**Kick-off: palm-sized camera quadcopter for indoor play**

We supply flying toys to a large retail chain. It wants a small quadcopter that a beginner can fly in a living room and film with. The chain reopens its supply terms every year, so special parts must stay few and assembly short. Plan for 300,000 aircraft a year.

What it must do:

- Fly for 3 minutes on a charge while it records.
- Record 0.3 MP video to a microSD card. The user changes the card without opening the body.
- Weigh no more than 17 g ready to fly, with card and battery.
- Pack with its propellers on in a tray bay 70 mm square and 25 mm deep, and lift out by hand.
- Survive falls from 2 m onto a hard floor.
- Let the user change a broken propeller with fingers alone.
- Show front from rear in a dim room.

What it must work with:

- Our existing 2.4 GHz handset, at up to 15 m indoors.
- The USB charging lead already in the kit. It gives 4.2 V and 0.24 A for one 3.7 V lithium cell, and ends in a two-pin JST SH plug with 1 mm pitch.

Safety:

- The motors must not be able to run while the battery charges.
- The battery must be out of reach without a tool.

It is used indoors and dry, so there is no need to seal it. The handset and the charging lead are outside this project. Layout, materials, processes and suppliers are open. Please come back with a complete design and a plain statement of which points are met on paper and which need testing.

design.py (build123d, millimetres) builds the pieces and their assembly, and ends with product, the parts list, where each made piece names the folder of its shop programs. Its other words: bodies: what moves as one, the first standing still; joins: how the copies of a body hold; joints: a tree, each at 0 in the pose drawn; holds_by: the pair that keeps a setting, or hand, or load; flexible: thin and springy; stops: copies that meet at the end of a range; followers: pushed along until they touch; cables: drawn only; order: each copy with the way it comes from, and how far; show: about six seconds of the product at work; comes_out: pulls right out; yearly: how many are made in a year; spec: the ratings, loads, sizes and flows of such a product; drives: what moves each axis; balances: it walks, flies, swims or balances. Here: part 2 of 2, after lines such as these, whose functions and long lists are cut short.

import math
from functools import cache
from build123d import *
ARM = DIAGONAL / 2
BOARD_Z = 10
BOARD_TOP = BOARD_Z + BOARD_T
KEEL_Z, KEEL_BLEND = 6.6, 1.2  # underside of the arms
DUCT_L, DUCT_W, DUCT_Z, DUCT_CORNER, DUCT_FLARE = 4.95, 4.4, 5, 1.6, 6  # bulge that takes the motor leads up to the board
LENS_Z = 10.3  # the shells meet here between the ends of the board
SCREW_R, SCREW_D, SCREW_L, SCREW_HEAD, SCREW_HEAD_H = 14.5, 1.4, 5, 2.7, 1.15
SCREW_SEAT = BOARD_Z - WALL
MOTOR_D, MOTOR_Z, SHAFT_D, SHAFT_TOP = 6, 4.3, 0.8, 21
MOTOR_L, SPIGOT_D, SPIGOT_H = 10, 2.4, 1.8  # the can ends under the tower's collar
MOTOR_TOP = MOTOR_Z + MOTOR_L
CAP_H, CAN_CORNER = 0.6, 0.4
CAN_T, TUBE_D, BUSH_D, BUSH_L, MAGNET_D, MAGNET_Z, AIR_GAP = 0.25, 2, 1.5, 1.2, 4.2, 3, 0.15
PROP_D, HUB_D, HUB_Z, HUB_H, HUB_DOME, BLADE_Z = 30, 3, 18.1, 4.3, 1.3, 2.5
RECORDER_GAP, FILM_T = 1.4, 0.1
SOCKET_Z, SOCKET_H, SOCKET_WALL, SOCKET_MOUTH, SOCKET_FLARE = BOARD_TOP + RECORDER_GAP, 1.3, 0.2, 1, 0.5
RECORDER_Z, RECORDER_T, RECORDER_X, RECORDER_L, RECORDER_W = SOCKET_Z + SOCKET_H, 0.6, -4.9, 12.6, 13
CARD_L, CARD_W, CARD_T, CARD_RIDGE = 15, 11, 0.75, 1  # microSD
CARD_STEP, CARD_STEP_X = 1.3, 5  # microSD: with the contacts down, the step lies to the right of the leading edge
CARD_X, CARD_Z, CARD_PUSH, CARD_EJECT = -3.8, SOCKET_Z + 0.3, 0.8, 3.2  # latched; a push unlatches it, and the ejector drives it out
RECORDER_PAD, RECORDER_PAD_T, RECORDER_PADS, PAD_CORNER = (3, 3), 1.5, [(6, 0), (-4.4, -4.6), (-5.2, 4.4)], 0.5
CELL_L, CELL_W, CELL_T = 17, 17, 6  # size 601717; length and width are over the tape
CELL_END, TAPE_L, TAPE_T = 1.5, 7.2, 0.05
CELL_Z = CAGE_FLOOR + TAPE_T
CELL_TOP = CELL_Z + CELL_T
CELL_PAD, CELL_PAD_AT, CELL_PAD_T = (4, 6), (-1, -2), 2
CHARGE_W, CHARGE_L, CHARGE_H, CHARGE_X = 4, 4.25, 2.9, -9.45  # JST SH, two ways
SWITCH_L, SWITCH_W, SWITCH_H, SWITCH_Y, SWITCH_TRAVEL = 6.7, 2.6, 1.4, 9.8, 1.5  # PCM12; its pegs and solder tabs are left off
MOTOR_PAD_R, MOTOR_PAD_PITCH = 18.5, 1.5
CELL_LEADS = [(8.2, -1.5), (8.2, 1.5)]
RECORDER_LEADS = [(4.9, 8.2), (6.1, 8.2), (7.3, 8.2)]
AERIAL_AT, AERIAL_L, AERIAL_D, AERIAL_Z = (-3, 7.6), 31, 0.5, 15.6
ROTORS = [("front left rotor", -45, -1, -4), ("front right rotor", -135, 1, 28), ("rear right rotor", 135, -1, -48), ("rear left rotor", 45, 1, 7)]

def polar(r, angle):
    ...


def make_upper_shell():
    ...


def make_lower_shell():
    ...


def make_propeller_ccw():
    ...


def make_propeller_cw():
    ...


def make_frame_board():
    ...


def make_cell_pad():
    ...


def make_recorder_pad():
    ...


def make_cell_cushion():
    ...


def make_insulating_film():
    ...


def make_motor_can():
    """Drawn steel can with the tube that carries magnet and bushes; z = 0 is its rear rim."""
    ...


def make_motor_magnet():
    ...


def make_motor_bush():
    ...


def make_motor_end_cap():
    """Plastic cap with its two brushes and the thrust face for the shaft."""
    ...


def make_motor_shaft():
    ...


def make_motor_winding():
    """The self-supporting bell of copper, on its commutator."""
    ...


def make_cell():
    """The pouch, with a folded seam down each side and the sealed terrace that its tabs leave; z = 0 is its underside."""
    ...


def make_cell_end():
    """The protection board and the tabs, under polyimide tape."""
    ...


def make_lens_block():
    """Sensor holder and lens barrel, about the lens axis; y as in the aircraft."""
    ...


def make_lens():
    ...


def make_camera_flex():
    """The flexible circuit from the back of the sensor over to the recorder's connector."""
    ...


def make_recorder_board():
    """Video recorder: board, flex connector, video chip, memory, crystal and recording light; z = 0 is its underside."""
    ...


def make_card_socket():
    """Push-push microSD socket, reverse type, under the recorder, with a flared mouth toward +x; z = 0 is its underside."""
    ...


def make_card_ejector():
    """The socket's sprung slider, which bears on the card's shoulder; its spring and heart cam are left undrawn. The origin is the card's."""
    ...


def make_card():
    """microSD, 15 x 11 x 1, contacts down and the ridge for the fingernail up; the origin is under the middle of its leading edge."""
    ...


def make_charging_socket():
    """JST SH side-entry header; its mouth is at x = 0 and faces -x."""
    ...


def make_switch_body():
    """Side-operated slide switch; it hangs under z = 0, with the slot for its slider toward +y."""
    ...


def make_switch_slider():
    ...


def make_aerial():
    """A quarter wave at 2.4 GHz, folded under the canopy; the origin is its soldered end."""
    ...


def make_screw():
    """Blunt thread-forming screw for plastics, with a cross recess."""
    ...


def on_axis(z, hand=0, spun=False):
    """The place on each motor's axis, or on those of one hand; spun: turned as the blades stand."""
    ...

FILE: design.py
if __name__ == "__main__":
    can, magnet, bush, cap, shaft, winding, screw = make_motor_can(), make_motor_magnet(), make_motor_bush(), make_motor_end_cap(), make_motor_shaft(), make_motor_winding(), make_screw()
    assembly = Compound(children=[
        Location((0, 0, BOARD_Z)) * make_frame_board(),  # Frame board-1
        Location((0, 0, 0)) * make_upper_shell(),  # Upper shell-1
        Location((0, 0, 0)) * make_lower_shell(),  # Lower shell-1
        *[place * can for place in on_axis(MOTOR_Z)],  # Motor can
        *[place * magnet for place in on_axis(MOTOR_Z + MAGNET_Z)],  # Motor magnet
        *[place * bush for z in (MOTOR_Z + MAGNET_Z, MOTOR_TOP + SPIGOT_H - BUSH_L) for place in on_axis(z)],  # Motor bush
        *[place * cap for place in on_axis(MOTOR_Z)],  # Motor end cap
        *[place * shaft for place in on_axis(MOTOR_Z)],  # Motor shaft
        *[place * winding for place in on_axis(MOTOR_Z)],  # Motor winding
        *[place * make_propeller_cw() for place in on_axis(HUB_Z, -1, True)],  # Propeller CW
        *[place * make_propeller_ccw() for place in on_axis(HUB_Z, 1, True)],  # Propeller CCW
        Location((*CELL_PAD_AT, BOARD_Z - CELL_PAD_T)) * make_cell_pad(),  # Cell pad-1
        Location((0, 0, CELL_Z)) * make_cell(),  # Cell-1
        Location((0, 0, CELL_Z)) * make_cell_end(),  # Cell protection board-1
        Location((-CELL_END / 2, 0, CELL_TOP)) * make_cell_cushion(),  # Cell cushion-1
        *[Location((*spot, BOARD_TOP)) * make_recorder_pad() for spot in RECORDER_PADS],  # Recorder pad
        Location((RECORDER_X + RECORDER_L / 2, 0, SOCKET_Z - FILM_T)) * make_insulating_film(),  # Insulating film-1
        Location((0, 0, RECORDER_Z)) * make_recorder_board(),  # Recorder-1
        Location((0, 0, SOCKET_Z)) * make_card_socket(),  # Card socket-1
        Location((0, 0, LENS_Z)) * make_camera_flex(),  # Camera flex-1
        Location((0, 0, LENS_Z)) * make_lens_block(),  # Camera block-1
        Location((0, 0, LENS_Z)) * make_lens(),  # Camera lens-1
        Location((CARD_X, 0, CARD_Z)) * make_card_ejector(),  # Card ejector-1
        Location((CARD_X, 0, CARD_Z)) * make_card(),  # Memory card-1
        Location((CHARGE_X, 0, BOARD_TOP)) * make_charging_socket(),  # Charging socket-1
        Location((0, SWITCH_Y, BOARD_Z)) * make_switch_body(),  # Power switch-1
        Location((SWITCH_TRAVEL / 2, SWITCH_Y, BOARD_Z)) * make_switch_slider(),  # Power switch slider-1
        Location((*AERIAL_AT, BOARD_TOP)) * make_aerial(),  # Aerial-1
        *[Location((*polar(SCREW_R, arm), SCREW_SEAT), (180, 0, 0)) * screw for _, arm, _, _ in ROTORS],  # Shell screw
    ])


def motor_lead(arm, side, colour):
    """From the end cap up the duct inside the cup to its pad under the arm."""
    def spot(r, across, z):
        return [round(v, 2) for v in Vector(r, side * across, z).rotate(Axis.Z, arm)]
    up = [0, 0, 1]
    return {"d": 0.4, "finish": f"{colour} plastic", "through": [
        ["frame", spot(ARM - MOTOR_D / 2 + 0.12, 0.4, MOTOR_Z - CAP_H / 2), spot(-0.7, 0, 0.7)], ["frame", spot(ARM - 3.45, 0.4, DUCT_Z + 0.5), up],
        ["frame", spot(ARM - 3.5, 0.45, KEEL_Z + 0.6), up], ["frame", spot(MOTOR_PAD_R, MOTOR_PAD_PITCH / 2, BOARD_Z), up]]}


def cell_lead(pad, colour):
    """From its tab in the cell's taped end, round a loop in the hollow of the flank, to a pad under the board's edge: slack enough to solder it with the cell laid aside."""
    side, z = math.copysign(1, pad[1]), CELL_TOP + 0.5
    return {"d": 0.8, "finish": f"{colour} plastic", "through": [
        ["frame", [7.5, side * 2.5, CELL_TOP], [0, side, 0.6]], ["frame", [7.5, side * 6, z], [0, side, 0]], ["frame", [8.5, side * 7, z], [1, 0, 0]],
        ["frame", [9.3, side * 5.8, z], [-0.3, -side, 0]], ["frame", [*pad, BOARD_Z], [0, -side, 0.6]]]}


MOTOR = "coreless motor 6 x 10, shaft 0.8, 3.7 V, 75000 rpm unloaded, 1.8 ohm"
CELL = f"lithium polymer pouch cell {CELL_L} x {CELL_W} x {CELL_T}, 3.7 V, 120 mAh, 25C, 50C in bursts, charging at 2C, with protection board that cuts at 6 A, 2.5 V and 4.3 V"
CAMERA = "camera and microSD recorder module with push-push socket, 0.3 MP, 3.7 V 0.4 W"
SWITCH = "slide switch SPDT PCM12, 6.7 x 2.6, 1.5 mm travel, 0.3 A"
NUMBERED = list(enumerate(ROTORS, 1))
PROPELLERS = [f"Propeller {'CCW' if hand > 0 else 'CW'}-{(n + 1) // 2}" for n, (_, _, hand, _) in NUMBERED]
RECORDER_PAD_COPIES = [f"Recorder pad-{n}" for n, _ in enumerate(RECORDER_PADS, 1)]
CAMERA_PARTS = ["Recorder-1", "Card socket-1", "Card ejector-1", "Camera flex-1", "Camera block-1", "Camera lens-1"]
TOP_RPM = 52000  # with the propeller on, at 3.7 V and 0.6 A

product = {
    "name": "Nano camera quadcopter, toy drone",
    "yearly": 300000,
    "pieces": {
        "Frame board": {"folder": "frame_board", "material": "FR4", "finish": "#2b2f2b plastic"},
        "Upper shell": {"folder": "upper_shell", "material": "ABS", "finish": "#0c0c0e plastic"},
        "Lower shell": {"folder": "lower_shell", "material": "ABS", "finish": "white plastic"},
        "Propeller CW": {"folder": "propeller_cw", "material": "PA6", "finish": "white plastic"},
        "Propeller CCW": {"folder": "propeller_ccw", "material": "PA6", "finish": "white plastic"},
        "Cell pad": {"folder": "cell_pad", "material": "foam", "finish": "dark grey foam"},
        "Recorder pad": {"folder": "recorder_pad", "material": "foam", "finish": "dark grey foam"},
        "Cell cushion": {"folder": "cell_cushion", "material": "foam", "finish": "dark grey foam"},
        "Insulating film": {"folder": "insulating_film", "material": "PET", "finish": "clear"},
        "Motor can": {"bought": MOTOR, "material": "steel, nickel plated", "finish": "nickel", "grams": 0.48},
        "Motor magnet": {"bought": MOTOR, "material": "neodymium magnet", "finish": "dark grey plastic", "grams": 0.42},
        "Motor bush": {"bought": MOTOR, "material": "sintered bronze", "finish": "bronze", "grams": 0.01},
        "Motor end cap": {"bought": MOTOR, "material": "PA6", "finish": "white plastic", "grams": 0.04},
        "Motor shaft": {"bought": MOTOR, "material": "stainless steel", "finish": "steel", "grams": 0.06},
        "Motor winding": {"bought": MOTOR, "material": "copper", "finish": "copper", "grams": 0.18},
        "Cell": {"bought": CELL, "material": "foil pouch, lithium polymer", "finish": "silver foil", "grams": 2.9},
        "Cell protection board": {"bought": CELL, "material": "circuit board under polyimide tape", "finish": "#d9960a plastic", "grams": 0.3},
        "Recorder": {"bought": CAMERA, "material": "FR4", "finish": "green plastic", "grams": 0.45},
        "Card socket": {"bought": CAMERA, "material": "stainless steel", "finish": "steel", "grams": 0.25},
        "Card ejector": {"bought": CAMERA, "material": "PA6", "finish": "black plastic", "grams": 0.005},
        "Camera flex": {"bought": CAMERA, "material": "polyimide", "finish": "#c8780a plastic", "grams": 0.02, "flexible": True},
        "Camera block": {"bought": CAMERA, "material": "PC", "finish": "black plastic", "grams": 0.15},
        "Camera lens": {"bought": CAMERA, "material": "acrylic", "finish": "#101848 plastic", "grams": 0.001},
        "Memory card": {"bought": "microSD card", "material": "epoxy", "finish": "black plastic", "grams": 0.25},
        "Charging socket": {"bought": "JST SH socket SM02B-SRSS-TB, 2 ways, keyed, 1 A", "material": "PA6", "finish": "white plastic", "grams": 0.05},
        "Power switch": {"bought": SWITCH, "material": "steel, tin plated", "finish": "steel", "grams": 0.07},
        "Power switch slider": {"bought": SWITCH, "material": "PA6", "finish": "white plastic", "grams": 0.01},
        "Aerial": {"bought": "aerial wire, insulated, 0.5 x 31", "material": "copper wire in pvc", "finish": "white plastic", "grams": 0.02, "flexible": True},
        "Shell screw": {"bought": f"TAPPING {SCREW_D}x{SCREW_L}"},
    },
    "bodies": {
        "frame": ["Frame board-1"],
        **{name: [f"Motor shaft-{n}", f"Motor winding-{n}", PROPELLERS[n - 1]] for n, (name, *_) in NUMBERED},
        "slider": ["Power switch slider-1"],
        "card": ["Memory card-1"],
        "ejector": ["Card ejector-1"],
    },
    "joins": [
        *[[f"Motor can-{n}", shell, "press"] for n, _ in NUMBERED for shell in ("Upper shell-1", "Lower shell-1")],
        ["Camera block-1", "Upper shell-1", "press"],
        *[[PROPELLERS[n - 1], f"Motor shaft-{n}", "press"] for n, _ in NUMBERED],
        *[[part, "Frame board-1", "solder"] for part in ("Power switch-1", "Charging socket-1", "Aerial-1")],
        # The pads are self-adhesive on both faces, cushion and film on one; no glue is put on
        ["Cell pad-1", "Frame board-1", "glue"], ["Cell cushion-1", "Cell pad-1", "glue"], ["Cell-1", "Cell cushion-1", "glue"],
        *[[pad, other, "glue"] for pad in RECORDER_PAD_COPIES for other in ("Frame board-1", "Insulating film-1")], ["Card socket-1", "Insulating film-1", "glue"],
        ["Lower shell-1", "Upper shell-1", "snap"],
    ],
    "joints": [
        *[{"name": name, "type": "hinge", "on": "frame", "moves": name, "at": [*polar(ARM, arm), MOTOR_TOP], "axis": [0, 0, hand]} for name, arm, hand, _ in ROTORS],
        {"name": "power", "type": "slide", "on": "frame", "moves": "slider", "at": [SWITCH_TRAVEL / 2, SWITCH_Y, BOARD_Z - SWITCH_H / 2], "axis": [1, 0, 0],
         "range": [-SWITCH_TRAVEL, 0], "holds_by": ["Power switch-1", "Power switch slider-1"]},
        {"name": "card", "type": "slide", "on": "frame", "moves": "card", "at": [CARD_X, 0, CARD_Z + CARD_T / 2], "axis": [1, 0, 0], "range": [-CARD_PUSH, CARD_L], "comes_out": True,
         "holds_by": ["Card socket-1", "Memory card-1"]},
        {"name": "eject", "type": "slide", "on": "frame", "moves": "ejector", "at": [CARD_X + CARD_STEP_X, CARD_W / 2, CARD_Z + CARD_T / 2], "axis": [1, 0, 0], "range": [-CARD_PUSH, CARD_EJECT]},
    ],
    "followers": [{"joint": "eject", "between": ["Card ejector-1", "Memory card-1"], "toward": 1}],
    "stops": [
        *[{"joint": "power", "at": at, "between": ["Power switch slider-1", "Power switch-1"]} for at in (-SWITCH_TRAVEL, 0)],
        {"joint": "card", "at": -CARD_PUSH, "between": ["Memory card-1", "Card socket-1"]},
        *[{"joint": "eject", "at": at, "between": ["Card ejector-1", "Card socket-1"]} for at in (-CARD_PUSH, CARD_EJECT)],
    ],
    # Each rotor is driven only the way that its axis points. Rated is the propeller's torque at full throttle, peak the motor's at stall.
    # The controller's firmware and the handset that commands it are left out
    "drives": [{"joint": name, "by": [f"Motor can-{n}", f"Motor shaft-{n}"], "rated": 0.00025, "peak": 0.0009, "speed": TOP_RPM * 6, "brake": False} for n, (name, *_) in NUMBERED],
    "balances": True,
    # Rails: VBAT, the cell, 3.7 V: 1.8 A in hover, 2.6 A at full throttle, and 5 A with all four motors stalled, which is all that the 0.3 ohm of cell and switch lets through.
    #        The cell's protection board is its fuse. The kit's USB lead holds the charger (4.2 V, 0.24 A) and its lamp; like the handset it is a product of its own
    #        It plugs into the keyed charging socket, whose return runs through the power switch, so that the cell charges only when the aircraft is off.
    #        VSYS, 3.7 V 2.6 A, from VBAT through the master MOSFET Q5 (5 A lasting, 20 A in pulses), which the power switch turns on: off, it cuts motors, recorder, LEDs and logic.
    #        +2V8, 30 mA, from the regulator U4, which holds until VSYS sags to 2.85 V: controller U1, six-axis sensor U2 (I2C) and radio U3 (SPI) with its aerial.
    # Motors, 0.6 A each and 2 A stalled: low-side MOSFETs Q1 to Q4 with flyback diodes, and 0.02 ohm shunts R1 to R4, by which U1 cuts a motor that stays held; two leads each to J1 to J4, red and blue if clockwise, else white and black.
    # Recorder, 0.1 A: VSYS, ground and trigger from J7; the camera hangs on the recorder's flex. Corner LEDs: from VSYS to four pins of U1. Cell: two leads to J5.
    "cables": [
        *[motor_lead(arm, side, colour) for _, arm, hand, _ in ROTORS for side, colour in zip((1, -1), ("white", "black") if hand > 0 else ("red", "blue"))],
        *[cell_lead(pad, colour) for pad, colour in zip(CELL_LEADS, ("red", "black"))],
        *[{"d": 0.4, "finish": f"{colour} plastic", "through": [["frame", [x - 0.5, RECORDER_W / 2, RECORDER_Z + RECORDER_T / 2], [0, 1, 0]], ["frame", [x, y, RECORDER_Z - 1.3], [0, 0, -1]],
                                                               ["frame", [x, y, BOARD_TOP], [0, 0, -1]]]} for (x, y), colour in zip(RECORDER_LEADS, ("yellow", "black", "red"))],
    ],
    # Socket and switch are reflowed with the board's other parts, and each unit's leads are soldered as it goes in. A jig on the motor rings places the recorder, and the shell's ribs then centre it.
    # The upper shell, lying on its back with its towers on bored posts, is the fixture for the rest: each motor is pressed through its ring to the tower's shoulder, leads toward the arm, and the leads are soldered and folded flat.
    "order": [
        {"put": ["Frame board-1"]},
        {"put": ["Charging socket-1"], "from": [0, 0, 1], "travel": 5},
        {"put": ["Power switch-1", "Power switch slider-1"], "from": [0, 0, -1], "travel": 5},
        {"put": RECORDER_PAD_COPIES, "from": [0, 0, 1], "travel": 5},
        {"put": ["Insulating film-1"], "from": [0, 0, 1], "travel": 5},
        {"put": CAMERA_PARTS, "from": [0, 0, 1], "travel": 8},
        {"put": ["Aerial-1"], "from": [0, 0, 1], "travel": 12},
        {"put": ["Upper shell-1"], "from": [0, 0, 1], "travel": 14},
        *[{"put": [*[f"Motor {part}-{n}" for part in ("can", "magnet", "bush", "end cap", "shaft", "winding")], f"Motor bush-{n + 4}"], "from": [0, 0, -1], "travel": 18} for n, _ in NUMBERED],
        {"put": ["Cell pad-1"], "from": [0, 0, -1], "travel": 8},
        {"put": ["Cell cushion-1"], "from": [0, 0, -1], "travel": 8},
        {"put": ["Cell-1", "Cell protection board-1"], "from": [0, 0, -1], "travel": 6},
        {"put": ["Lower shell-1"], "from": [0, 0, -1], "travel": 14},
        {"put": [f"Shell screw-{n}" for n, _ in NUMBERED], "from": [0, 0, -1], "travel": 16},
        {"put": PROPELLERS, "from": [0, 0, 1], "travel": 6},
        {"put": ["Memory card-1"], "from": [1, 0, 0], "travel": 30},
    ],
    "show": [
        {"move": {"card": 9, "power": -SWITCH_TRAVEL}, "seconds": 0.5},
        {"move": {"card": -CARD_PUSH}, "seconds": 0.5},
        {"move": {"card": 0}, "seconds": 0.2},
        {"move": {"power": 0}, "seconds": 0.4},
        {"light": True, "seconds": 0.4},
        {"move": {name: 720 for name, *_ in ROTORS}, "seconds": 1.5},
        {"move": {name: 3600 for name, *_ in ROTORS}, "seconds": 3, "steady": True},
    ],
    "spec": {"grams": 16, "volts": 3.7, "watts": 8, "run_hours": 0.05, "use": "toy", "rpm": TOP_RPM},
}
